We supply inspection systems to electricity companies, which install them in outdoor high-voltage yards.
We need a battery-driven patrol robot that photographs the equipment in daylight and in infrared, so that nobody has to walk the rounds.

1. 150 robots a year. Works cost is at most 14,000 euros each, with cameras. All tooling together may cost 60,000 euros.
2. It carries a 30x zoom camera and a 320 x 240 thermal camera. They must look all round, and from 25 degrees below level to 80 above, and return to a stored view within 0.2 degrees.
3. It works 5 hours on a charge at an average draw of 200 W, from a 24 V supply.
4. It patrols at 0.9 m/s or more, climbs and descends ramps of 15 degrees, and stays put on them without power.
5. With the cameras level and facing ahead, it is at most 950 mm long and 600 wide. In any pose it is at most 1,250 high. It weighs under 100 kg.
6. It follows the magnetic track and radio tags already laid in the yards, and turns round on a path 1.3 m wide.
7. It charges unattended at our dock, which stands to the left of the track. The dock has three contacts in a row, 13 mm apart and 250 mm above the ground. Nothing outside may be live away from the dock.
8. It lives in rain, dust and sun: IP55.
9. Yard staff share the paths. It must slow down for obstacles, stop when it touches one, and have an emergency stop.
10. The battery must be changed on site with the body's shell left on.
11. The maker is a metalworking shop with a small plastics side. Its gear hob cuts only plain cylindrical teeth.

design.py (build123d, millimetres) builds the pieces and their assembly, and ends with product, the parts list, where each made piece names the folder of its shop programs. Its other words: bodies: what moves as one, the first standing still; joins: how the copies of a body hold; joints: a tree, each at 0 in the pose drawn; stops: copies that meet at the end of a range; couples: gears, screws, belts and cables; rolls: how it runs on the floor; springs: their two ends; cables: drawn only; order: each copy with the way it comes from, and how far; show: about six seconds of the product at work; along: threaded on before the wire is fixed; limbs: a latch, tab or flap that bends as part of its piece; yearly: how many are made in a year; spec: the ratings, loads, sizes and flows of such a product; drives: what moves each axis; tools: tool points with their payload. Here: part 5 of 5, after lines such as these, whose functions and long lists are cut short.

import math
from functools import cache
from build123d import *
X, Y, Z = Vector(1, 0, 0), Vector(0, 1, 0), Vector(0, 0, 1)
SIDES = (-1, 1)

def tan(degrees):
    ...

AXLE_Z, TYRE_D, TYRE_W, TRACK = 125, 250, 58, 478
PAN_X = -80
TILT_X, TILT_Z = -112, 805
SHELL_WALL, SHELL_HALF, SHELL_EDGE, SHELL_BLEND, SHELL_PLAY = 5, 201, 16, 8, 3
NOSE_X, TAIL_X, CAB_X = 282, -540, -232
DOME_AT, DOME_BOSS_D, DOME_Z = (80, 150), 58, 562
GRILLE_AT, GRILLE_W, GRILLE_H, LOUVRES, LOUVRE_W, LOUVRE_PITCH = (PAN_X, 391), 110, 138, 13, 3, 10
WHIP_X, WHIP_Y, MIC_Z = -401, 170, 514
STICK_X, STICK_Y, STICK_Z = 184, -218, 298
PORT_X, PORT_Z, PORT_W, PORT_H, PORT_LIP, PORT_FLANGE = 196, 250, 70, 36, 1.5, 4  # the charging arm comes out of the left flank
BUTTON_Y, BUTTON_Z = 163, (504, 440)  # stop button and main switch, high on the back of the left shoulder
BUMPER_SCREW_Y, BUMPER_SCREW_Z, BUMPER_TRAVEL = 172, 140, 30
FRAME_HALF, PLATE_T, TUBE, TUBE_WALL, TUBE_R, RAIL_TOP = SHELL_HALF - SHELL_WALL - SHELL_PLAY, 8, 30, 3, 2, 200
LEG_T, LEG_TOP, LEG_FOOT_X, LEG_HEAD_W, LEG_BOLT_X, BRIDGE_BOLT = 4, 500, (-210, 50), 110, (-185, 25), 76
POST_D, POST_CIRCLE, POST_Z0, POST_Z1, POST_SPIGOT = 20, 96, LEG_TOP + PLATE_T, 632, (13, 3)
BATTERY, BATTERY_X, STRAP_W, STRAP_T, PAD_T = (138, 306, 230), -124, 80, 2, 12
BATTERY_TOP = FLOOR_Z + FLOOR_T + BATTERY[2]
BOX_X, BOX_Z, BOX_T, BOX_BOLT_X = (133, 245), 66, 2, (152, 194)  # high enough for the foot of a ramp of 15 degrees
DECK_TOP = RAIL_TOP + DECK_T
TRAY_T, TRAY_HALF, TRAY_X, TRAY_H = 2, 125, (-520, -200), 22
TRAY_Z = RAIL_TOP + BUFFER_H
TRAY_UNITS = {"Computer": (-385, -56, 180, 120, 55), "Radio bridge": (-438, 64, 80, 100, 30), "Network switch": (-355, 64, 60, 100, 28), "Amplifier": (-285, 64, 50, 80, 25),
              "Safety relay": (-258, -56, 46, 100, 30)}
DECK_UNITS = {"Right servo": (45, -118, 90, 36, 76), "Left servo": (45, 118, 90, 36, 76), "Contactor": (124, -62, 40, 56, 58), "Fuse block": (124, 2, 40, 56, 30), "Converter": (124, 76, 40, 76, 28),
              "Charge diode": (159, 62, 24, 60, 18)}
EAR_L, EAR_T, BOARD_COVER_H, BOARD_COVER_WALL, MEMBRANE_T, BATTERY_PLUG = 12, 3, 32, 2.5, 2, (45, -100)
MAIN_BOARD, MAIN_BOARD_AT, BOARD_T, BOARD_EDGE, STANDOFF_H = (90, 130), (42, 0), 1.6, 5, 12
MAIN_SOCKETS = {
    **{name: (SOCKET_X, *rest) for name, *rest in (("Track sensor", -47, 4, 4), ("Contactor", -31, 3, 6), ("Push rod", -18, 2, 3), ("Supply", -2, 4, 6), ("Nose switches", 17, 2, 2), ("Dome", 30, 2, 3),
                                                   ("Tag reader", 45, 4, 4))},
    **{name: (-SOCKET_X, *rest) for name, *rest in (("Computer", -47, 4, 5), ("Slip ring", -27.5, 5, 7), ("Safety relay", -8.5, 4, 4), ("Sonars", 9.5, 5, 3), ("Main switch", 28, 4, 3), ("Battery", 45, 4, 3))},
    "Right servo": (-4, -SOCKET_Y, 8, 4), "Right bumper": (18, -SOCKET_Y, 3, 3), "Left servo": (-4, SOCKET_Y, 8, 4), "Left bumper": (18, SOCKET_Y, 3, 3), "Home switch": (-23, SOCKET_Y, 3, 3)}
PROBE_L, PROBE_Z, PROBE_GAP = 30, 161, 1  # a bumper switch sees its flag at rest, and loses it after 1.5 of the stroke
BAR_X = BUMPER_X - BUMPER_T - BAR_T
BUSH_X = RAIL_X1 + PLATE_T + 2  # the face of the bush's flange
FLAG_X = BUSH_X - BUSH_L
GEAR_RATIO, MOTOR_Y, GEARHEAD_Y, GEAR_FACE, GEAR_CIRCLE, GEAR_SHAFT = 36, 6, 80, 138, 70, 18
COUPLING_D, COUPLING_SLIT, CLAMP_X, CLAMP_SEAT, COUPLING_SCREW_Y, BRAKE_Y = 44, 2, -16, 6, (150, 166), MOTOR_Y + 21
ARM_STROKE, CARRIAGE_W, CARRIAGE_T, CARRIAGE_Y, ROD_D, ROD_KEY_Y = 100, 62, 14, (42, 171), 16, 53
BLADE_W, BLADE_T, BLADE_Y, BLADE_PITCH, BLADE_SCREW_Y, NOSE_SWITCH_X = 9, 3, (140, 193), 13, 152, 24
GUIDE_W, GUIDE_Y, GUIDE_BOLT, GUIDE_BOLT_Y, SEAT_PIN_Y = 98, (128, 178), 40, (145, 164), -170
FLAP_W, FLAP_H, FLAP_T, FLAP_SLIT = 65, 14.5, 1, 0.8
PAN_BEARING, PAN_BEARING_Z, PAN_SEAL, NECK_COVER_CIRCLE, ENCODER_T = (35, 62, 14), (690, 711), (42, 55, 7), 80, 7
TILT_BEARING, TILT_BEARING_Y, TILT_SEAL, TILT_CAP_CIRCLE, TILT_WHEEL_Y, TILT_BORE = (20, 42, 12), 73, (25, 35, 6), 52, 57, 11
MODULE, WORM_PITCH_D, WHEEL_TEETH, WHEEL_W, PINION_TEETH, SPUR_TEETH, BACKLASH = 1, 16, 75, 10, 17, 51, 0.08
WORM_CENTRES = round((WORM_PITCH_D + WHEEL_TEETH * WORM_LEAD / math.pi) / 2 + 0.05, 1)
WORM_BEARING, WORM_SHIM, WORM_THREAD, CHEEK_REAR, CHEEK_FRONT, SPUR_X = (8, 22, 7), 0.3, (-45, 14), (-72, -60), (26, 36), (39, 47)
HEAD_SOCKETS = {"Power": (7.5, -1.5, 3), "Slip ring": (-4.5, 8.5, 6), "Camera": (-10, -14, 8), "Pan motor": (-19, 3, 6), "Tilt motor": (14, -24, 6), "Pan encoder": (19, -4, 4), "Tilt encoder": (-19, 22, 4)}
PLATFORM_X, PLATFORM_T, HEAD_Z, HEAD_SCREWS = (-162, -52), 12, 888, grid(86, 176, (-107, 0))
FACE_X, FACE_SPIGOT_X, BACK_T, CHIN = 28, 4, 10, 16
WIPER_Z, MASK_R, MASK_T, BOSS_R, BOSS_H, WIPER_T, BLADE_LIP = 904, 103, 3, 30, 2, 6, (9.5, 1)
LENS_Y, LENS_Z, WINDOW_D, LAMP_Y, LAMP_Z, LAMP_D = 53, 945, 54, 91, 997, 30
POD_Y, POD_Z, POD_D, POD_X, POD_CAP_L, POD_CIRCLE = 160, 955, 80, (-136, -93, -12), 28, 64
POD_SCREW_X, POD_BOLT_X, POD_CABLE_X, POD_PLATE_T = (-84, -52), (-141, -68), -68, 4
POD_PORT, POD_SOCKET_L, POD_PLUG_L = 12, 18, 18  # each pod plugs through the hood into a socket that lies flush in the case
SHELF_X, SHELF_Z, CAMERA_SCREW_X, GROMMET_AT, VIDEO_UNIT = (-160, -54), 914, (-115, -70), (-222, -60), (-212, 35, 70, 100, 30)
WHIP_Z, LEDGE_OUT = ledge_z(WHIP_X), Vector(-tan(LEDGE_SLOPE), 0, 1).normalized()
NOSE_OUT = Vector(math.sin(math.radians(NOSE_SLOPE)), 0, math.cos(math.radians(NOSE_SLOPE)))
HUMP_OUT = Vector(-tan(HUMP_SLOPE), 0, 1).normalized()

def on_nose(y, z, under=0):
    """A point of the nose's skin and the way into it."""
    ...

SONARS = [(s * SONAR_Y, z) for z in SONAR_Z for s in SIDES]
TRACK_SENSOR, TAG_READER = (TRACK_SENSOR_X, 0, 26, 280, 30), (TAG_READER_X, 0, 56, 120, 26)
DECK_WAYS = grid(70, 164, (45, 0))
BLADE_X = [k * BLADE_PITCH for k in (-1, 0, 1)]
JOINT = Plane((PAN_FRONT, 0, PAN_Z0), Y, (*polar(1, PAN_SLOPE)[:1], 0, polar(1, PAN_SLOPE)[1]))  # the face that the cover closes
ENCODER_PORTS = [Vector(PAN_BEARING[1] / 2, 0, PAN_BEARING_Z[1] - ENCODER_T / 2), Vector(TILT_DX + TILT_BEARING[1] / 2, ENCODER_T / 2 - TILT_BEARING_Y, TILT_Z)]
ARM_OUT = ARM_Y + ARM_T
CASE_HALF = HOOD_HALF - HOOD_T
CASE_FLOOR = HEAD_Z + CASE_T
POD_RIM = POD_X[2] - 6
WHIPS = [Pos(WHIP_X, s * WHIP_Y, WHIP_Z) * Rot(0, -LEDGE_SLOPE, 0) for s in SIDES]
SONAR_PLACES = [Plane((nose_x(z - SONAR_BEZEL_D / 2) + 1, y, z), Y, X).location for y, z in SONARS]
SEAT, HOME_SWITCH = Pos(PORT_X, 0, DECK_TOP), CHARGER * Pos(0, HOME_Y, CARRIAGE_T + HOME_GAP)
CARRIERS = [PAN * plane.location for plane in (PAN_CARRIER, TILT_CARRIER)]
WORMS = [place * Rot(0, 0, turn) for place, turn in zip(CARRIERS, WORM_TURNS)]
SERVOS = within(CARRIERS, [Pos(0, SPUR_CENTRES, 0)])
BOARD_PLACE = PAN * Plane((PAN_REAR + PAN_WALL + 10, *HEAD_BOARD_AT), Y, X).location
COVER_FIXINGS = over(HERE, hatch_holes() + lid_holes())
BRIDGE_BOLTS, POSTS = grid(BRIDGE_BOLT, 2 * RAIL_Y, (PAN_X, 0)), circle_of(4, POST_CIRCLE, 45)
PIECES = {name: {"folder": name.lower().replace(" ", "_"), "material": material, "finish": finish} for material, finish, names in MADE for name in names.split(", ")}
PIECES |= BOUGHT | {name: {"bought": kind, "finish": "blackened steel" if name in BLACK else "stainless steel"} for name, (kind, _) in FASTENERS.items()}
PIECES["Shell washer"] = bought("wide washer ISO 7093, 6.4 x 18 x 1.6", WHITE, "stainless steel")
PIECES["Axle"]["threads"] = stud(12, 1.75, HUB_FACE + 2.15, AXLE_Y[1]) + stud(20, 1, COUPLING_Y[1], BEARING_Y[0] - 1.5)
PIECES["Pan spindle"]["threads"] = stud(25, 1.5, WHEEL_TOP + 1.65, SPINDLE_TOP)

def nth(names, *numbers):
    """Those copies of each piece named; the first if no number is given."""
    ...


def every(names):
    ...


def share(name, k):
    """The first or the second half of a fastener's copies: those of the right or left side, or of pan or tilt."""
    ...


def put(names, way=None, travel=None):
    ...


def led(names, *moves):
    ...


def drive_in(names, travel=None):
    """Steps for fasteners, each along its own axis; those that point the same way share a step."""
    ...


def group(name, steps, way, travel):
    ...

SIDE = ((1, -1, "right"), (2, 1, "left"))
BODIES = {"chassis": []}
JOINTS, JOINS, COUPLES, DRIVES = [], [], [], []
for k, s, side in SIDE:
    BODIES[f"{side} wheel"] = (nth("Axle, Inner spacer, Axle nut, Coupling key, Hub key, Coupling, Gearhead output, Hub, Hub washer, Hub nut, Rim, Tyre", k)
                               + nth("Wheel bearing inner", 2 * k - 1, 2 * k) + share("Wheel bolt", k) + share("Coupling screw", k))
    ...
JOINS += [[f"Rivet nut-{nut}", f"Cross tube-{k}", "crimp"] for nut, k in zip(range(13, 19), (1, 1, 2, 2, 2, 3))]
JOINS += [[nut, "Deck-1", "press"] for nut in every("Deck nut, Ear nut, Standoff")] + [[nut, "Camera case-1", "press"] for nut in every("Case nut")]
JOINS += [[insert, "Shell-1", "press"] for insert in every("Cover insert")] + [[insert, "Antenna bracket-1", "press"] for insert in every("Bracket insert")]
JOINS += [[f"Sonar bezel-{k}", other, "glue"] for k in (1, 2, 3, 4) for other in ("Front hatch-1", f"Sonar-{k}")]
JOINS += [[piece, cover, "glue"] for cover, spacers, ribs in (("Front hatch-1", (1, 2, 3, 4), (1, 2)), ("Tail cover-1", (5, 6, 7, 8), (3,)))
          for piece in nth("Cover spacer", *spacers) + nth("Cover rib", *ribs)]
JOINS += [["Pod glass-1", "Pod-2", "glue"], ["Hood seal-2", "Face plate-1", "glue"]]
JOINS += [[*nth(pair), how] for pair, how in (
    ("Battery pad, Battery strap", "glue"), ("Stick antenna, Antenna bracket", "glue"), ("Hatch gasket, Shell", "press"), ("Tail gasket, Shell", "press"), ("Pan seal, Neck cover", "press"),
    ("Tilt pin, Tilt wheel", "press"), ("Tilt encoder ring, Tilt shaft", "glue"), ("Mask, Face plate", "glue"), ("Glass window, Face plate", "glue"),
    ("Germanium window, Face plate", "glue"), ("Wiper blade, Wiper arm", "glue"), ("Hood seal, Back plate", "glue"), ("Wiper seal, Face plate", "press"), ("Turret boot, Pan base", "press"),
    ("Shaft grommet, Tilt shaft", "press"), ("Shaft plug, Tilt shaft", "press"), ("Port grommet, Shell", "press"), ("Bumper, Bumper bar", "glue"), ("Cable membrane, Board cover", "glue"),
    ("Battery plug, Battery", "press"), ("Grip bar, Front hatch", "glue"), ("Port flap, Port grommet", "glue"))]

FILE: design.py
BODIES |= {
    "bumper": nth("Bumper, Bumper bar") + nth("Bumper rod, Bumper flag, Flag screw, Bumper sleeve, Bumper cushion, Bumper washer, Bumper screw", 1, 2),
    "charging arm": nth("Push rod, Flat key, Lower carriage, Upper carriage, Home target") + nth("Contact blade", 1, 2, 3) + nth("Nose switch", 1, 2) + every("Carriage screw, Blade screw, Target screw"),
    "pan": (nth("Pan housing, Cover gasket, Pan cover, Neck cover, Neck gasket, Pan seal, Pan encoder, Head board, Tilt encoder") + nth("Board spacer, Worm bearing outer", 1, 2, 3, 4)
            + nth("Pan bearing outer, Worm carrier, Carrier spacer, Carrier bolt, Worm circlip, Worm shim, Bearing retainer, Head motor, Encoder plug, Tilt bearing outer, Tilt cap, Cap gasket, Tilt seal", 1, 2)
            + every("Neck screw, Carrier pin, Carrier washer, Carrier screw, Retainer screw, Motor screw, Spacer screw, Head board screw, Tilt cap screw, Pan cover screw")),
    "head": (nth("Tilt shaft, Tilt wheel, Tilt encoder ring, Right arm, Left arm, Cable duct, Platform, Camera case, Camera shelf, Back plate, Face plate, Hood, Mask, Glass window, Germanium window, "
                 "Zoom camera, Thermal camera, Video server, Grommet, Shaft grommet, Shaft plug, Wiper motor, Wiper seal, Right pod plate, Left pod plate, Pod microphone, Pod lamp, Pod glass")
             + nth("Tilt bearing inner, Tilt sleeve, Sleeve O-ring, Arm key, Counterweight, Hood seal, Face lamp, Pod, Pod cap, Pod socket, Pod plug, Pod grommet", 1, 2)
             + every("Tilt pin, Arm set screw, Weight screw, Arm screw, Duct screw, Case screw, Case nut, Camera screw, Video screw, End screw, Wiper screw, Hood screw, Pod screw, Pod bolt, "
                     "Pod cap screw, Pod set screw")),
    "wiper": nth("Wiper shaft, Wiper arm, Wiper blade, Wiper set screw"),
}
FLAPS = {"lower flap": -1, "upper flap": 1}  # the charging arm pushes them open
JOINTS += [
    {"name": "bumper", "type": "slide", "on": "chassis", "moves": "bumper", "at": [BUSH_X, 0, BUMPER_SCREW_Z], "axis": [-1, 0, 0], "range": [0, BUMPER_TRAVEL]},
    {"name": "charging arm", "type": "slide", "on": "chassis", "moves": "charging arm", "at": [PORT_X, GUIDE_Y[0], PORT_Z], "axis": [0, 1, 0], "range": [0, ARM_STROKE],
     "after": dict.fromkeys(FLAPS, 90)},
    {"name": "pan", "type": "hinge", "on": "chassis", "moves": "pan", "at": [PAN_X, 0, PAN_BEARING_Z[1]], "axis": [0, 0, 1], "range": [-180, 180]},
    {"name": "tilt", "type": "hinge", "on": "pan", "moves": "head", "at": [TILT_X, 0, TILT_Z], "axis": [0, -1, 0], "range": [-30, 90]},
    {"name": "wiper", "type": "hinge", "on": "head", "moves": "wiper", "at": [FACE_X, 0, WIPER_Z], "axis": [-1, 0, 0], "range": [0, 175]},
]
for k, name, wheel, turns in ((1, "pan", "Pan wheel-1", WHEEL_TEETH), (2, "tilt", "Tilt wheel-1", -WHEEL_TEETH)):
    BODIES[f"{name} worm"] = nth("Worm, Spur gear, Gear set screw", k) + nth("Worm bearing inner", 2 * k - 1, 2 * k)
    BODIES[f"{name} rotor"] = nth("Head rotor, Pinion, Pinion set screw", k)
    JOINTS += [{"name": f"{name} {part}", "type": "hinge", "on": "pan", "moves": f"{name} {part}", "at": list(places[k - 1].position), "axis": [1, 0, 0]}
               for part, places in (("worm", WORMS), ("rotor", SERVOS))]
    COUPLES += [{"follows": f"{name} worm", "drive": name, "ratio": turns, "between": [f"Worm-{k}", wheel]},
                {"follows": f"{name} rotor", "drive": f"{name} worm", "ratio": -SPUR_TEETH / PINION_TEETH, "between": nth("Pinion, Spur gear", k)}]
    DRIVES.append({"joint": name, "by": nth("Head motor, Head rotor", k), "rated": 12.8, "peak": 18.5, "speed": 50 if k == 1 else 30})  # 0.13 N m x 3 x 75 x 0.44, at most 2.9 A; the worm locks itself
DRIVES += [{"joint": "charging arm", "by": nth("Push rod case, Push rod"), "rated": 150, "peak": 200, "speed": 15},
           {"joint": "wiper", "by": nth("Wiper motor, Wiper shaft"), "rated": 0.6, "peak": 1.2, "speed": 120}]


def bearing(name, k):
    return nth(f"{name} bearing inner, {name} bearing outer", k)


def drive_unit(k, s, side):
    out = Y * s
    shaft = [put(nth("Axle", k)), put(bearing("Wheel", 2 * k), -out, 70), put(nth("Inner spacer, Outer spacer", k), -out, 60), put(bearing("Wheel", 2 * k - 1), -out, 50),
             put(nth("Axle nut", k), -out, 30), put(nth("Coupling key", k), X, 15)]
    axle = [put(nth("Axle housing", k)), put(nth("Axle seal", k), -out, 100), *group(f"{side} axle", shaft, -out, 130), put(nth("Housing circlip", k), -out, 60), put(nth("Coupling", k), -out, 50),
            put(nth("Gearhead, Gearhead output, Wheel motor, Wheel rotor, Wheel brake, Wheel encoder", k), -out, 40), *drive_in(share("Gearhead screw", k), 90),
            *drive_in(share("Coupling screw", k), 60), put(nth("Housing plug", 2 * k - 1, 2 * k), -Z * s, 20)]
    return [*group(f"{side} drive", axle, out, 210), *drive_in(share("Flange screw", k), 70), put(nth("Hub key", k), X, 15), put(nth("Hub", k), out, 40), *drive_in(nth("Hub washer", k), 20),
            *drive_in(nth("Hub nut", k), 20)]


def worm_drive(k, name):
    open_side = CARRIERS[k - 1].x_axis.direction
    steps = [put(nth("Worm carrier", k)), put(nth("Worm circlip", k), -X, 15), put(bearing("Worm", 2 * k - 1), X, 125), put(nth("Worm", k), X, 125), put(bearing("Worm", 2 * k), X, 35),
             put(nth("Worm shim", k), X, 30), put(nth("Bearing retainer", k), X, 30), *drive_in(share("Retainer screw", k), 30), led(nth("Head motor, Head rotor", k), -X * 27.5, open_side * 50),
             *drive_in(share("Motor screw", k), 35), put(nth("Pinion", k), X, 25), *drive_in(nth("Pinion set screw", k), 30), put(nth("Spur gear", k), X, 25), *drive_in(nth("Gear set screw", k), 30)]
    return [put(nth("Carrier spacer", k), X, 70), *group(f"{name} drive", steps, X, 160), put(nth("Carrier bolt", k), X, 60), *drive_in(nth("Carrier washer", k), 30), *drive_in(nth("Carrier screw", k), 45)]


def pod_unit(k, s, side):
    inside = [put("Pod microphone", X, 50)] if s < 0 else [put("Pod lamp", X, 50), put("Pod glass", X, 20)]
    steps = [put(nth("Pod", k)), *inside, put(nth("Pod cap", k), X, 40), *drive_in(share("Pod cap screw", k) + nth("Pod set screw", k)),
             put(nth("Pod grommet", k), -Y * s, 20), put(nth("Pod plug", k), -Y * s, 20), put(f"{side.capitalize()} pod plate", -Y * s, 20), *drive_in(share("Pod screw", k))]
    return [*group(f"{side} pod", steps, Y * s, 30), *drive_in(share("Pod bolt", k), 100)]


FRAME_STEPS = [
    put(nth("Cross tube", 1, 2, 3)), put("Right rail", -Y, 40), put("Left rail", Y, 40), put("Caster plate", -Z, 30), put("Front plate", X, 30),
    put(nth("Side plate") + nth("Shell tab", 1, 2), -Y, 30), put(nth("Side plate", 2) + nth("Shell tab", 3, 4), Y, 30), put("Floor pan", -Z, 130), put(nth("Ledger", 1, 2, 3, 4), -Z, 30),
    put(nth("Rivet nut", *range(1, 9), *range(13, 19)), Z, 25), put(nth("Rivet nut", 9, 10), Y, 25), put(nth("Rivet nut", 11, 12), -Y, 25),
    put("Tail floor", -Z, 30), *drive_in("Tail floor screw"),
    *[put(nth("Caster top, Caster fork, Caster wheel", k) + nth("Caster cap", 2 * k - 1, 2 * k), -Z, 120) for k in (1, 2)],
    *[led(every("Caster bolt")[k::2], -Z * 18, Y * s * 10, -Z * 150) for k, s in enumerate(SIDES)],
    *[step for side in SIDE for step in drive_unit(*side)],
    put(nth("Bumper bush, Bumper switch", 1, 2), X, 60), *drive_in("Switch nut", 25), put(nth("Bumper spring", 1, 2), X, 30), put(nth("Bumper rod", 1, 2), X, 90),
    put(nth("Bumper flag", 1, 2), -Z, 50), *drive_in("Flag screw"),
    *group("sensor box", [put("Sensor box"), put("Track sensor, Tag reader", Z, 160), *drive_in("Sensor screw")], -Z, 160), *drive_in("Box screw"),
    put("Battery tray", -Z, 130), *drive_in("Battery screw"), put("Battery", Z, 160), *group("strap", [put("Battery strap"), put("Battery pad", -Z, 110)], Z, 120), *drive_in("Strap screw"),
]
TRAY_STEPS = [
    put(nth("Buffer", 1, 2, 3, 4), Z, 25), *group("electronics", [put("Electronics tray"), put(", ".join(TRAY_UNITS), Z, 100), *drive_in("Tray unit screw")], Z, 120),
    *drive_in("Tray screw"),
]
CARRIAGE_STEPS = [
    put("Push rod case, Push rod"), put("Flat key", X, 40), put("Lower carriage", -Z, 30), put(nth("Contact blade", 1, 2, 3) + nth("Nose switch", 1, 2), Z, 30), put("Upper carriage", Z, 30),
    *drive_in("Carriage screw, Blade screw"), put("Home target", Z, 15), *drive_in("Target screw"),
]
DECK_STEPS = [
    put("Deck"), put(nth("Deck grommet", 1, 2, 3, 4), -Z, 15), *drive_in("Deck nut, Ear nut"), put(every("Standoff"), -Z, 20), put(nth("Servo driver", 1, 2) + nth("Contactor, Fuse block, Charge diode, Converter, Rod seat"), Z, 40),
    *drive_in("Deck unit screw, Servo screw, Seat screw"), put("Main board", Z, 90), *drive_in("Main board screw"), put("Board gasket", Z, 90),
    *group("board cover", [put("Board cover"), put("Cable membrane", Z, 15)], Z, 90), *drive_in("Board cover screw"), put(nth("Buffer", 5, 6), Z, 25), put("Lower guide", Z, 60),
    *group("push rod", CARRIAGE_STEPS, Z, 80), *drive_in("Seat bolt"), put("Upper guide", Z, 40), *drive_in("Guide sleeve"), *drive_in("Guide washer"), *drive_in("Guide bolt, Guide screw"),
    put("Home switch", Z, 25), *drive_in("Home switch nut", 40),
]
PEDESTAL_STEPS = [
    *[step for k, s, side in SIDE for step in group(f"{side} leg", [
        put(nth("Pedestal leg", k)), *drive_in(nth("Leg nut", *range(4 * k - 3, 4 * k + 1), 8 + k, 10 + k), 8), put(nth("Speaker", k), -Y * s, 50), *drive_in(share("Speaker screw", k))], Y * s, 60)],
    *drive_in("Leg screw"), *group("bridge", [put("Bridge"), put(nth("Post", 1, 2, 3, 4), Z, 20), *drive_in("Post screw")], Z, 40), *drive_in("Bridge screw"),
]
SHELL_STEPS = [
    put("Shell"), *drive_in("Cover insert"), put("Hatch gasket", NOSE_OUT, 30), put("Tail gasket", HUMP_OUT, 30), put("Port grommet", -Y, 20), put("Port flap", -Y, 20),
    put("Talk microphone", NOSE_OUT, 30), put(nth("Whip antenna", 1, 2), LEDGE_OUT, 30), *drive_in("Antenna nut, Microphone nut", 20), put("Lamp base, Status dome", Z, 50),
    put("Stop button, Main switch", -X, 50), put(nth("Panel nut"), -Z, 45), put(nth("Panel nut", 2, 3), X, 45),
    *group("antenna", [put("Antenna bracket"), *drive_in("Bracket insert"), put("Stick antenna", Z, 35)], -Y, 30), *drive_in("Bracket screw"),
]

CLOSING_STEPS = [
    *group("hatch", [put("Front hatch"), put("Grip bar", X, 40), put(nth("Sonar bezel", 1, 2, 3, 4), -X, 50), put(nth("Sonar", 1, 2, 3, 4), X, 40),
                     put(nth("Cover rib", 1, 2) + nth("Cover spacer", 1, 2, 3, 4), -X, 50)], X, 80),
    *group("tail", [put("Tail cover"), put(nth("Cover rib", 3) + nth("Cover spacer", 5, 6, 7, 8), -Z, 200)], HUMP_OUT, 150),
    *[put(nth("Cover washer", k + 1), place.z_axis.direction, 10) for k, place in enumerate(COVER_FIXINGS)], *drive_in("Cover screw"),
]
OUTSIDE_STEPS = [
    *group("bumper", [put("Bumper bar"), put("Bumper", X, 70)], X, 100), *drive_in("Bumper sleeve", 35), put(nth("Bumper cushion", 1, 2), X, 30), *drive_in("Bumper washer", 30),
    *drive_in("Bumper screw", 50),
    *[step for k, s, side in SIDE for step in group(f"{side} tyre", [put(nth("Rim", k)), put(nth("Tyre", k), -Y * s, 70)], Y * s, 80)], *drive_in("Wheel bolt", 45),
]
SPINDLE_STEPS = [put("Pan spindle"), put("Spindle key", Y, 20), put("Pan base", -Z, 20), *drive_in("Spindle screw"), put("Slip ring", -Z, 50), *drive_in("Slip ring screw")]
PAN_STEPS = [
    put("Pan housing"), *drive_in("Carrier pin"), put(bearing("Pan", 2), -Z, 50), put("Pan encoder, Pan encoder ring", -Z, 40), put(bearing("Pan", 1), -Z, 30),
    put("Neck gasket", -Z, 20), *group("neck", [put("Neck cover"), put("Pan seal", Z, 20)], -Z, 20), *drive_in("Neck screw"),
    put(nth("Board spacer", 1, 2, 3, 4), X, 160), *drive_in("Spacer screw"), put("Head board", X, 160), *drive_in("Head board screw", 160),
    *worm_drive(1, "pan"), led(nth("Pan wheel"), Y * 3, Z * 3.5, Y * 20, X * 120), *group("spindle", SPINDLE_STEPS, -Z, 90), led(nth("Lock nut"), Z * 12, Y * 6, X * 110),
    *worm_drive(2, "tilt"), led(nth("Tilt wheel"), Z * 3, -Y * 20, X * 30, -Y * 22, X * 120), put("Tilt encoder, Tilt encoder ring", -Y, 40),
    put(nth("Encoder plug", 1, 2), X, 40), put(bearing("Tilt", 1), -Y, 35), put(bearing("Tilt", 2), Y, 35), put("Tilt shaft", -Y, 220), put("Tilt pin", X, 140),
    *[step for k, s, side in SIDE for step in (put(nth("Cap gasket", k), Y * s, 35), *group(f"{side} cap", [put(nth("Tilt cap", k)), put(nth("Tilt seal", k), -Y * s, 20)], Y * s, 35),
                                              put(nth("Tilt sleeve", k), Y * s, 35), put(nth("Sleeve O-ring", k), Y * s, 25))],
    *drive_in("Tilt cap screw", 30), put("Cover gasket", JOINT.z_dir, 60), put("Pan cover", JOINT.z_dir, 60), *drive_in("Pan cover screw", 50),
    put("Shaft grommet", -Y, 25), put("Shaft plug", Y, 20), put(nth("Arm key", 1, 2), Z, 70),
    *[step for k, s, side in SIDE for step in group(f"{side} arm", [put(f"{side.capitalize()} arm"), put(nth("Counterweight", k), -Y * s, 20), *drive_in(share("Weight screw", k))], Y * s, 30)],
    put("Platform", Z, 30), *drive_in("Arm screw, Arm set screw"), put("Cable duct", -Y, 20), *drive_in("Duct screw"), put("Turret boot", -Z, 70),
]
FACE_STEPS = [
    put("Face plate"), put("Mask", X, 15), put("Glass window, Germanium window", X, 15), put(nth("Face lamp", 1, 2), X, 40), put("Wiper motor, Wiper shaft", -X, 45), *drive_in("Wiper screw"),
    put("Wiper seal", X, 15), *group("wiper", [put("Wiper arm"), put("Wiper blade", Z, 15)], X, 20), *drive_in("Wiper set screw"),
]
HEAD_STEPS = [
    *group("case", [put("Camera case"), *drive_in("Case nut"), put("Grommet", -Z, 20), put("Video server, Back plate", Z, 100), *drive_in("Video screw"), *drive_in(nth("End screw", 1, 2))], Z, 30),
    *group("cameras", [put("Camera shelf"), put("Zoom camera, Thermal camera", Z, 20), *drive_in("Camera screw")], Z, 100), *drive_in("Case screw", 100),
    *[led(nth("Pod socket", k), -Y * s * 5, Z * 60) for k, s, _ in SIDE],
    *group("face", FACE_STEPS, X, 80), *drive_in(nth("End screw", 3, 4)), put(nth("Hood seal", 1, 2), Z, 70), put("Hood", Z, 160),
    *drive_in("Hood screw"), *[step for side in SIDE for step in pod_unit(*side)],
]
ORDER = [
    *FRAME_STEPS, *TRAY_STEPS, *group("deck", DECK_STEPS, Z, 130), *drive_in("Deck screw"), *PEDESTAL_STEPS, *group("shell", SHELL_STEPS, Z, 500), *drive_in("Shell sleeve"),
    *drive_in("Shell washer"), *drive_in("Shell screw, Skirt screw"), *OUTSIDE_STEPS, *group("pan unit", PAN_STEPS, Z, 40),
    *[led([bolt], Z * 25.5, Vector(*at, 0) * 2) for bolt, at in zip(every("Base bolt"), POSTS)],
    *[step for end, way in (("Front", X), ("Rear", -X)) for step in group(f"{end.lower()} crown", [put(f"{end} ring"), put(f"{end} cap", Z, 20)], way, 190)], *drive_in("Cap screw"), *HEAD_STEPS,
    led(nth("Battery plug"), Z * 60, X * 340), *CLOSING_STEPS,  # every lead is plugged in through the two service openings before they are shut
]


def cable(d, *way, finish="black rubber"):
    """A cable through those corners, each bent to 3.2 diameters; a body's name stands before the points that move with it."""
    body, corners = "chassis", []
    for item in way:
        body, corners = (item, corners) if isinstance(item, str) else (body, corners + [(body, Vector(item))])
    runs = [(b - a).normalized() for (_, a), (_, b) in zip(corners, corners[1:])]
    points = [(*corners[0], runs[0])]
    for (body, at), before, after in zip(corners[1:], runs, runs[1:]):
        reach = 3.2 * d * tan(before.get_angle(after) / 2)
        points += [(body, at - before * reach, before), (body, at + after * reach, after)] if reach > 0.1 else [(body, at, after)]
    return {"d": d, "finish": finish, "through": [[body, [round(v, 2) for v in at], [round(v, 3) for v in run]] for body, at, run in points + [(*corners[-1], runs[-1])]]}


def arch(start, z, end, *between):
    """Up from one socket to that height, over, and down into another."""
    return [start, *[(*tuple(at)[:2], z) for at in (start, *between, end)], end]


def socket(unit, floor, k=0, aside=0):
    """On top of a cased unit: its first (-1), middle or last (1) socket."""
    x, y, length, width, height = unit
    return (x + k * length / 3.4 + aside, y, floor + height) if length > width else (x, y + k * width / 3.4 + aside, floor + height)


def on_deck(name, k=0, aside=0):
    return socket(DECK_UNITS[name], DECK_TOP, k, aside)


def in_tray(name, k=0, aside=0):
    return socket(TRAY_UNITS[name], TRAY_Z + TRAY_T, k, aside)


def main_socket(name):
    x, y = MAIN_SOCKETS[name][:2]
    return MAIN_BOARD_AT[0] + x, MAIN_BOARD_AT[1] + y, RAIL_TOP + STANDOFF_H + BOARD_T


def head_socket(name):
    """The last corner before a socket of the head board, and the socket."""
    return [(BOARD_PLACE * Pos(*HEAD_SOCKETS[name][:2], BOARD_T + out)).position for out in (14, 0)]


def video(k, aside):
    return socket(VIDEO_UNIT, CASE_FLOOR, k, aside)


def to_tail(y, z, low):
    """Over the battery, and down behind it."""
    return [(-60, y, z), (-211, y, z), (-211, y, low)]


def lead(name, z, *way, **look):
    """A cable that rises from a socket of the main board to that height, and goes on that way."""
    return cable(MAIN_SOCKETS[name][3], main_socket(name), (*main_socket(name)[:2], z), *way, **look)


def down(z, end):
    return [(*tuple(end)[:2], z), end]


def sonar(k, aside):
    y, z = SONARS[k]
    x = SONAR_PLACES[k].position.X - 26.5
    return [(x, y + aside, z), (x - 24, y + aside, z)]


def flank_cables(s, side):
    servo, (x, y), back = f"{side} servo", DECK_WAYS[s > 0], DECK_WAYS[2 + (s > 0)][0]
    probe, bend = FLAG_X + PROBE_GAP + PROBE_L, BAR_X - BUMPER_TRAVEL - 6
    return [
        cable(6, *arch(on_deck("Contactor", s), 314 + 8 * s, on_deck(servo, 1)), finish="red rubber"),
        cable(6, *arch(on_deck(servo, -1, -7), 304, (x - 4.5, y - 3 * s, AXLE_Z + 39.1))),  # motor
        cable(3, *arch(on_deck(servo, -1, -1), 292, (x + 1, y + 5.5 * s, 178))[:-1], *arch((x + 1, y + 5.5 * s, 190), 178, (x + 1, s * BRAKE_Y, AXLE_Z + 35.3))[1:]),  # brake
        cable(4, *arch(on_deck(servo, -1, 6), 300, (x + 5.5, y - 2 * s, 184))[:-1], *arch((x + 5.5, y - 2 * s, 190), 184, (x + 5.5, s * (MOTOR_Y + 5), AXLE_Z + 23.3))[1:]),  # encoder
        lead(servo, 294, *down(294, on_deck(servo))),
        lead(f"{side} bumper", 250, *down(250, (back - 4, y + 3 * s, 182)), (150, s * 92, 182), (190, s * 92, PROBE_Z), (bend, s * 92, PROBE_Z), (bend, s * BUMPER_SCREW_Y, PROBE_Z),
             (probe, s * BUMPER_SCREW_Y, PROBE_Z)),
        cable(3, in_tray("Amplifier", s), (-285, 64 + 23.5 * s, 262), *to_tail(64 + 23.5 * s, 312, 262)[:0:-1], (-190, 64 + 23.5 * s, 312), (-150, s * 120, GRILLE_AT[1]), (PAN_X, s * 120, GRILLE_AT[1]),
              (PAN_X, s * (FRAME_HALF - LEG_T - 40), GRILLE_AT[1])),  # speaker
        cable(2.5, (WHIPS[s > 0] * Pos(0, 0, -14)).position, (WHIP_X + 5, s * WHIP_Y, 250), (-410, s * 122, 250), (-410, s * 122, 288), *down(288, in_tray("Radio bridge", 1, 6 * s))),
    ]


def camera_cables(s):
    return [
        cable(4, "head", video(s, -3 * s), (VIDEO_UNIT[0], video(s, -3 * s)[1], 945), (-160, s * LENS_Y, 945), (-130, s * LENS_Y, 945)),
        cable(3, "head", video(0, 7 * s), (VIDEO_UNIT[0], video(0, 7 * s)[1], LAMP_Z), (-120, s * LAMP_Y, LAMP_Z), (FACE_X - 30, s * LAMP_Y, LAMP_Z)),
        cable(3, "head", *arch(video(s, 3 * s), POD_Z + 8, (-160, s * 85, POD_Z))[:-1], (POD_CABLE_X - 25, s * 85, POD_Z), (POD_CABLE_X, s * 85, POD_Z),
              (POD_CABLE_X, s * (CASE_HALF - POD_SOCKET_L), POD_Z)),
        cable(3, "head", (POD_CABLE_X, s * (CASE_HALF + POD_PLUG_L), POD_Z), (POD_CABLE_X, s * POD_Y, POD_Z), (POD_RIM - 36, s * POD_Y, POD_Z)),
    ]


# Rails. The battery, 25.6 V 50 Ah, has its own cut-off and feeds five fuses through its plug: (1) 30 A, by the contactor's first pole to both servo drivers (20 A rated, 40 A for seconds);
# (2) 10 A, by its second pole and the main board to the head motors (5.8 A at most) and, through 2 A, the push rod (1.4 A); (3) 10 A, the main board, which has a fuse for each branch:
# 3 A for the computer (1 A), 3 A for the head (1.3 A), 3 A for the stop relay and the drivers' logic and brakes (1.2 A), 1 A for sensors, switches and dome lamp; it makes its own 5 V 1 A and 3.3 V;
# (4) 5 A, the converter, 12 V 5 A, for network switch, radio and amplifier; (5) 15 A, the charging blades, through the ideal diode, so that they are dead off the dock.
# The blades are plus, pilot and minus
# The key switch wakes the battery's protection board; at tow it lifts the brakes with the motors off. With a flat battery, each brake has its hand release.
# Sonars, track sensor and tag reader: RS-485. Nose and home switches: inputs of the main board. The computer takes the talk microphone, and its line output goes to the amplifier.
# Wheel motors, brakes and encoders: their servo driver, by three cables through the deck; the drivers hang on the main board's CAN bus.
# Stopping. The drivers ramp at 2 m/s2 at most, and the brakes alone give 3.4 and hold 100 kg on 17 degrees; the casters would lift at 3.3, or at 2.9 with the head turned back and raised.
# Descents of 7 to 15 degrees are taken at 0.15 m/s, with the head ahead and the drivers' ramp set to 0.5 m/s2.
# Three wired inputs of the drivers act without the computer:
# - the sonars' switching outputs, in series, open at an echo within 1 m, and the speed falls to 0.3 m/s within 0.4 m;
# - either bumper switch opens the forward limit: from 0.3 m/s the robot stands after 1.5 + 4.5 (15 ms) + 22.5 of the bumper's 30, and can still back off;
# - the stop button drops the safety relay, which stops the wheels on their ramp and opens the contactor 0.7 s later: wheels, push rod, pan and tilt are cut, and the brakes fall in.
# Pan and tilt motors, 2 A rated and 2.9 A at most, and all four of their encoders: the head board. The slip ring's ways of 10 A: 24 V, switched 24 V and minus (7.1 A at most); then RS-485 and Ethernet.
# The head board passes 24 V, RS-485 and Ethernet through the tilt shaft; the video server makes 12 V 2 A for both cameras, the three lamps, the microphone and the wiper. There is no fan.
MOTOR_END = PAN_X + CHEEK_FRONT[0] - 60.5
CABLES = [
    *[cable(6, *arch((BATTERY_X + BATTERY_PLUG[0], BATTERY_PLUG[1] + 8 * s, BATTERY_TOP + 34), 366, on_deck("Fuse block", s)), finish=finish) for s, finish in ((-1, "red rubber"), (1, "black rubber"))],
    *[cable(d, (x, -26, 215), (x, -34, 215), finish="red rubber") for d, x in ((6, 118), (4, 132))], cable(4, (124, 30, 215), (124, 38, 215), finish="red rubber"),  # fuses to contactor and converter
    lead("Supply", 260, *down(260, on_deck("Fuse block")), finish="red rubber"),
    lead("Contactor", 284, *down(284, on_deck("Contactor"))),  # its coil, and the switched rail
    lead("Battery", 318, *down(318, (BATTERY_X + 40, 60, BATTERY_TOP + 10))),
    *flank_cables(-1, "Right"), *flank_cables(1, "Left"),
    lead("Track sensor", 254, *down(254, (84, -79, 174)), (160, -79, 174), (190, -79, 116), *down(116, socket(TRACK_SENSOR, BOX_Z + BOX_T, -1))),
    lead("Tag reader", 254, *down(254, (84, 79, 174)), *down(174, socket(TAG_READER, BOX_Z + BOX_T, 1))),
    lead("Push rod", PORT_Z, (100, -30, PORT_Z), (PORT_X - 33, -30, PORT_Z), (PORT_X - 33, SEAT_PIN_Y + 119, PORT_Z)),
    # Both leads of the charging arm hang in a loop that rolls with its stroke.
    lead("Nose switches", 286, (PORT_X + 22, 110, 286), "charging arm",
          *[(PORT_X + x, y, PORT_Z + z) for x, y, z in ((22, -6, 36), (22, -6, 3.5), (22, 80, 3.5), (0, 86, 3.5), (0, 128, 3.5), (NOSE_SWITCH_X, 130, 0), (NOSE_SWITCH_X, 147, 0))]),
    cable(1.2, "charging arm", *[(PORT_X + s * x, y, PORT_Z + z) for s in SIDES for x, y, z in ((NOSE_SWITCH_X - 1.5, 147, 1), (NOSE_SWITCH_X - 1.5, 134, 1), (10, 134, 3.5))[::-s]]),  # the switches in series
    cable(4.5, (159, 92, 211), (159, 120, 211), (159, 120, 291), (PORT_X + 22, 120, 291), "charging arm",
          *[(PORT_X + x, y, PORT_Z + z) for x, y, z in ((22, -17, 41), (22, -17, 0), (22, 78, 0), (0, 88, 0), (0, 126, 0))]),
    *[cable(2, "charging arm", *[(PORT_X + a, y, PORT_Z - BLADE_T / 2) for a, y in ((x / 8, 126), (x, 130), (x, BLADE_Y[0]))]) for x in BLADE_X],  # its three cores
    cable(4, (144, 12, 211), (159, 12, 211), (159, 32, 211), finish="red rubber"),  # fuse block to charge diode
    lead("Home switch", 342, *down(342, (HOME_SWITCH * Pos(0, 0, PROBE_L)).position)),
    lead("Dome", 300, (60, 60, 400), (*DOME_AT, 480), (*DOME_AT, DOME_Z - 34)),
    lead("Sonars", 296, (150, -66, 300), *sonar(2, 4)[::-1]),
    *[cable(3, *sonar(a, near), *sonar(b, far)[::-1]) for a, near, b, far in ((2, -4, 0, -4), (0, 4, 1, -4), (1, 4, 3, 4))],
    lead("Computer", 316, *to_tail(-45, 316, 262), (-295, -45, 262)),
    lead("Safety relay", 312, *down(312, in_tray("Safety relay", 1))),
    cable(4, *down(340, in_tray("Safety relay"))[::-1], (-175, 110, BUTTON_Z[0]), (-175, BUTTON_Y, BUTTON_Z[0]), (CAB_X + 34, BUTTON_Y, BUTTON_Z[0])),  # stop button
    lead("Main switch", 330, (-170, 90, BUTTON_Z[1]), (-170, BUTTON_Y, BUTTON_Z[1]), (CAB_X + 34, BUTTON_Y, BUTTON_Z[1])),
    cable(3, *arch(in_tray("Computer", 0, 65), 296, in_tray("Amplifier", 0, -5))),  # sound
    cable(4, on_deck("Converter"), (124, 76, 332), *to_tail(76, 332, 272), *arch((-300, 76, 0), 272, in_tray("Network switch", 1))[1:], finish="red rubber"),
    cable(3, *arch(in_tray("Network switch"), 264, in_tray("Amplifier"))), cable(4, *arch(in_tray("Network switch", -1, 6), 270, in_tray("Radio bridge", -1, 6))),
    cable(4, *arch(in_tray("Network switch", -1, -6), 292, in_tray("Computer", 0, 25))),
    cable(2.5, on_nose(0, MIC_Z, 14)[0], on_nose(0, MIC_Z, 45)[0], (20, -70, 326), *to_tail(-70, 326, 262), (-295, -70, 262)),
    cable(2, (STICK_X, STICK_Y, STICK_Z - 22), (STICK_X, STICK_Y, STICK_Z - 32), (STICK_X, -186, STICK_Z - 32), (120, -172, 300), (-170, -160, 312), *to_tail(-95, 312, 262)[1:], (-295, -95, 262)),
    # to the slip ring's stator, and on from its rotor
    lead("Slip ring", 380, (PAN_X + 2.3, 0, 470), (PAN_X + 2.3, 0, POST_Z1 - 8)),
    cable(4, in_tray("Network switch", 1, -9), (-355, 84, 281), (-260, 52, 279), (-211, 52, 279), (-211, 52, 340), (PAN_X - 3.6, 0, 470), (PAN_X - 3.6, 0, POST_Z1 - 8), finish="blue rubber"),
    *[cable(d, "pan", (PAN_X + x, 0, POST_Z1 + 36), (PAN_X + x, 0, head_socket(name)[0].Z), *head_socket(name)) for d, x, name in ((5, -1.6, "Power"), (3, 2.6, "Slip ring"))],
    cable(3, "pan", (MOTOR_END, -WORM_CENTRES + 15, head_socket("Pan motor")[0].Z), (MOTOR_END, *tuple(head_socket("Pan motor")[0])[1:]), *head_socket("Pan motor")),
    cable(3, "pan", (MOTOR_END, TILT_WHEEL_Y - 15, SERVOS[1].position.Z), (MOTOR_END, 30, SERVOS[1].position.Z), *head_socket("Tilt motor")),
    cable(2.5, "pan", *[ENCODER_PORTS[0] + X * (PAN_X + out) for out in (13, 23)], (-33, 17, head_socket("Pan encoder")[0].Z), *head_socket("Pan encoder")),
    cable(2.5, "pan", *[ENCODER_PORTS[1] + X * (PAN_X + out) for out in (13, 23)], (-68, *tuple(head_socket("Tilt encoder")[0])[1:]), *head_socket("Tilt encoder")),
    cable(4, "pan", *head_socket("Camera")[::-1], (TILT_X + 34, -10, head_socket("Camera")[0].Z), "head", (TILT_X + 34, -10, TILT_Z - 25), (TILT_X, -10, TILT_Z - 25),  # slack for the tilt
          (TILT_X, -10, TILT_Z + 1), (TILT_X, -ARM_OUT - 8, TILT_Z), (-148, -ARM_OUT - 8, HEAD_Z - 24), (-148, -72, HEAD_Z - 24), (*GROMMET_AT, HEAD_Z - 24), *arch((*GROMMET_AT, 0), 938, video(-1, -8))[1:]),
    *camera_cables(-1), *camera_cables(1), cable(3, "head", (VIDEO_UNIT[0] + VIDEO_UNIT[2] / 2, 0, WIPER_Z), (FACE_SPIGOT_X - 50, 0, WIPER_Z)),
]

product = {
    "name": "Substation inspection robot",
    "yearly": 150,
    "pieces": PIECES,
    "bodies": BODIES,
    "joins": JOINS,
    "joints": JOINTS,
    "couples": COUPLES,
    "drives": DRIVES,
    "tools": [{"on": "Face plate-1", "at": [FACE_X, 0, LENS_Z], "payload_kg": 0}],  # the cameras are the payload, and are drawn
    "stops": [{"joint": "bumper", "at": 0, "between": nth("Bumper flag, Bumper bush")}, {"joint": "bumper", "at": BUMPER_TRAVEL, "between": nth("Bumper rod, Bumper bush")},
              *[{"joint": "charging arm", "at": at, "between": nth("Push rod, Push rod case")} for at in (0, ARM_STROKE)]],
    "limbs": [{"name": name, "of": "Port flap-1", "box": [[-FLAP_W / 2, min(0, s * FLAP_H), -1], [FLAP_W / 2, max(0, s * FLAP_H), FLAP_T + 1]],
               "at": [PORT_X, SHELL_HALF - SHELL_WALL - PORT_LIP - FLAP_T, PORT_Z + s * FLAP_H], "axis": [s, 0, 0], "range": [0, 90]} for name, s in FLAPS.items()],
    "springs": [{"copy": f"Bumper spring-{k}", "from": ["chassis", [BUSH_X, s * BUMPER_SCREW_Y, BUMPER_SCREW_Z]], "to": ["bumper", [BAR_X, s * BUMPER_SCREW_Y, BUMPER_SCREW_Z]]} for k, s, _ in SIDE],
    "rolls": {"along": [1, 0, 0], "wheels": [[f"{side} {joint}", f"{piece}-{k}"] for joint, piece in (("wheel", "Tyre"), ("caster", "Caster wheel")) for k, _, side in SIDE]},
    "cables": CABLES,
    "order": ORDER,
    "show": [
        {"move": {"roll": 500}, "seconds": 1.6}, {"move": {"pan": -70, "tilt": 50}, "seconds": 1.4}, {"move": {"wiper": 175}, "seconds": 0.6}, {"move": {"wiper": 0}, "seconds": 0.6},
        {"move": {"pan": 120, "tilt": -20}, "seconds": 1.8}, {"move": dict.fromkeys(FLAPS, 90), "seconds": 0.2}, {"move": {"pan": 0, "tilt": 0, "charging arm": ARM_STROKE}, "seconds": 1.4}],
    # The head and the pan unit are sealed all round. The body sheds rain and drains below; inside it, each unit is sealed by itself, and the main board by its cover.
    "spec": {"grams": 85000, "volts": 24, "watts": 200, "run_hours": 5, "ip": 55},
}
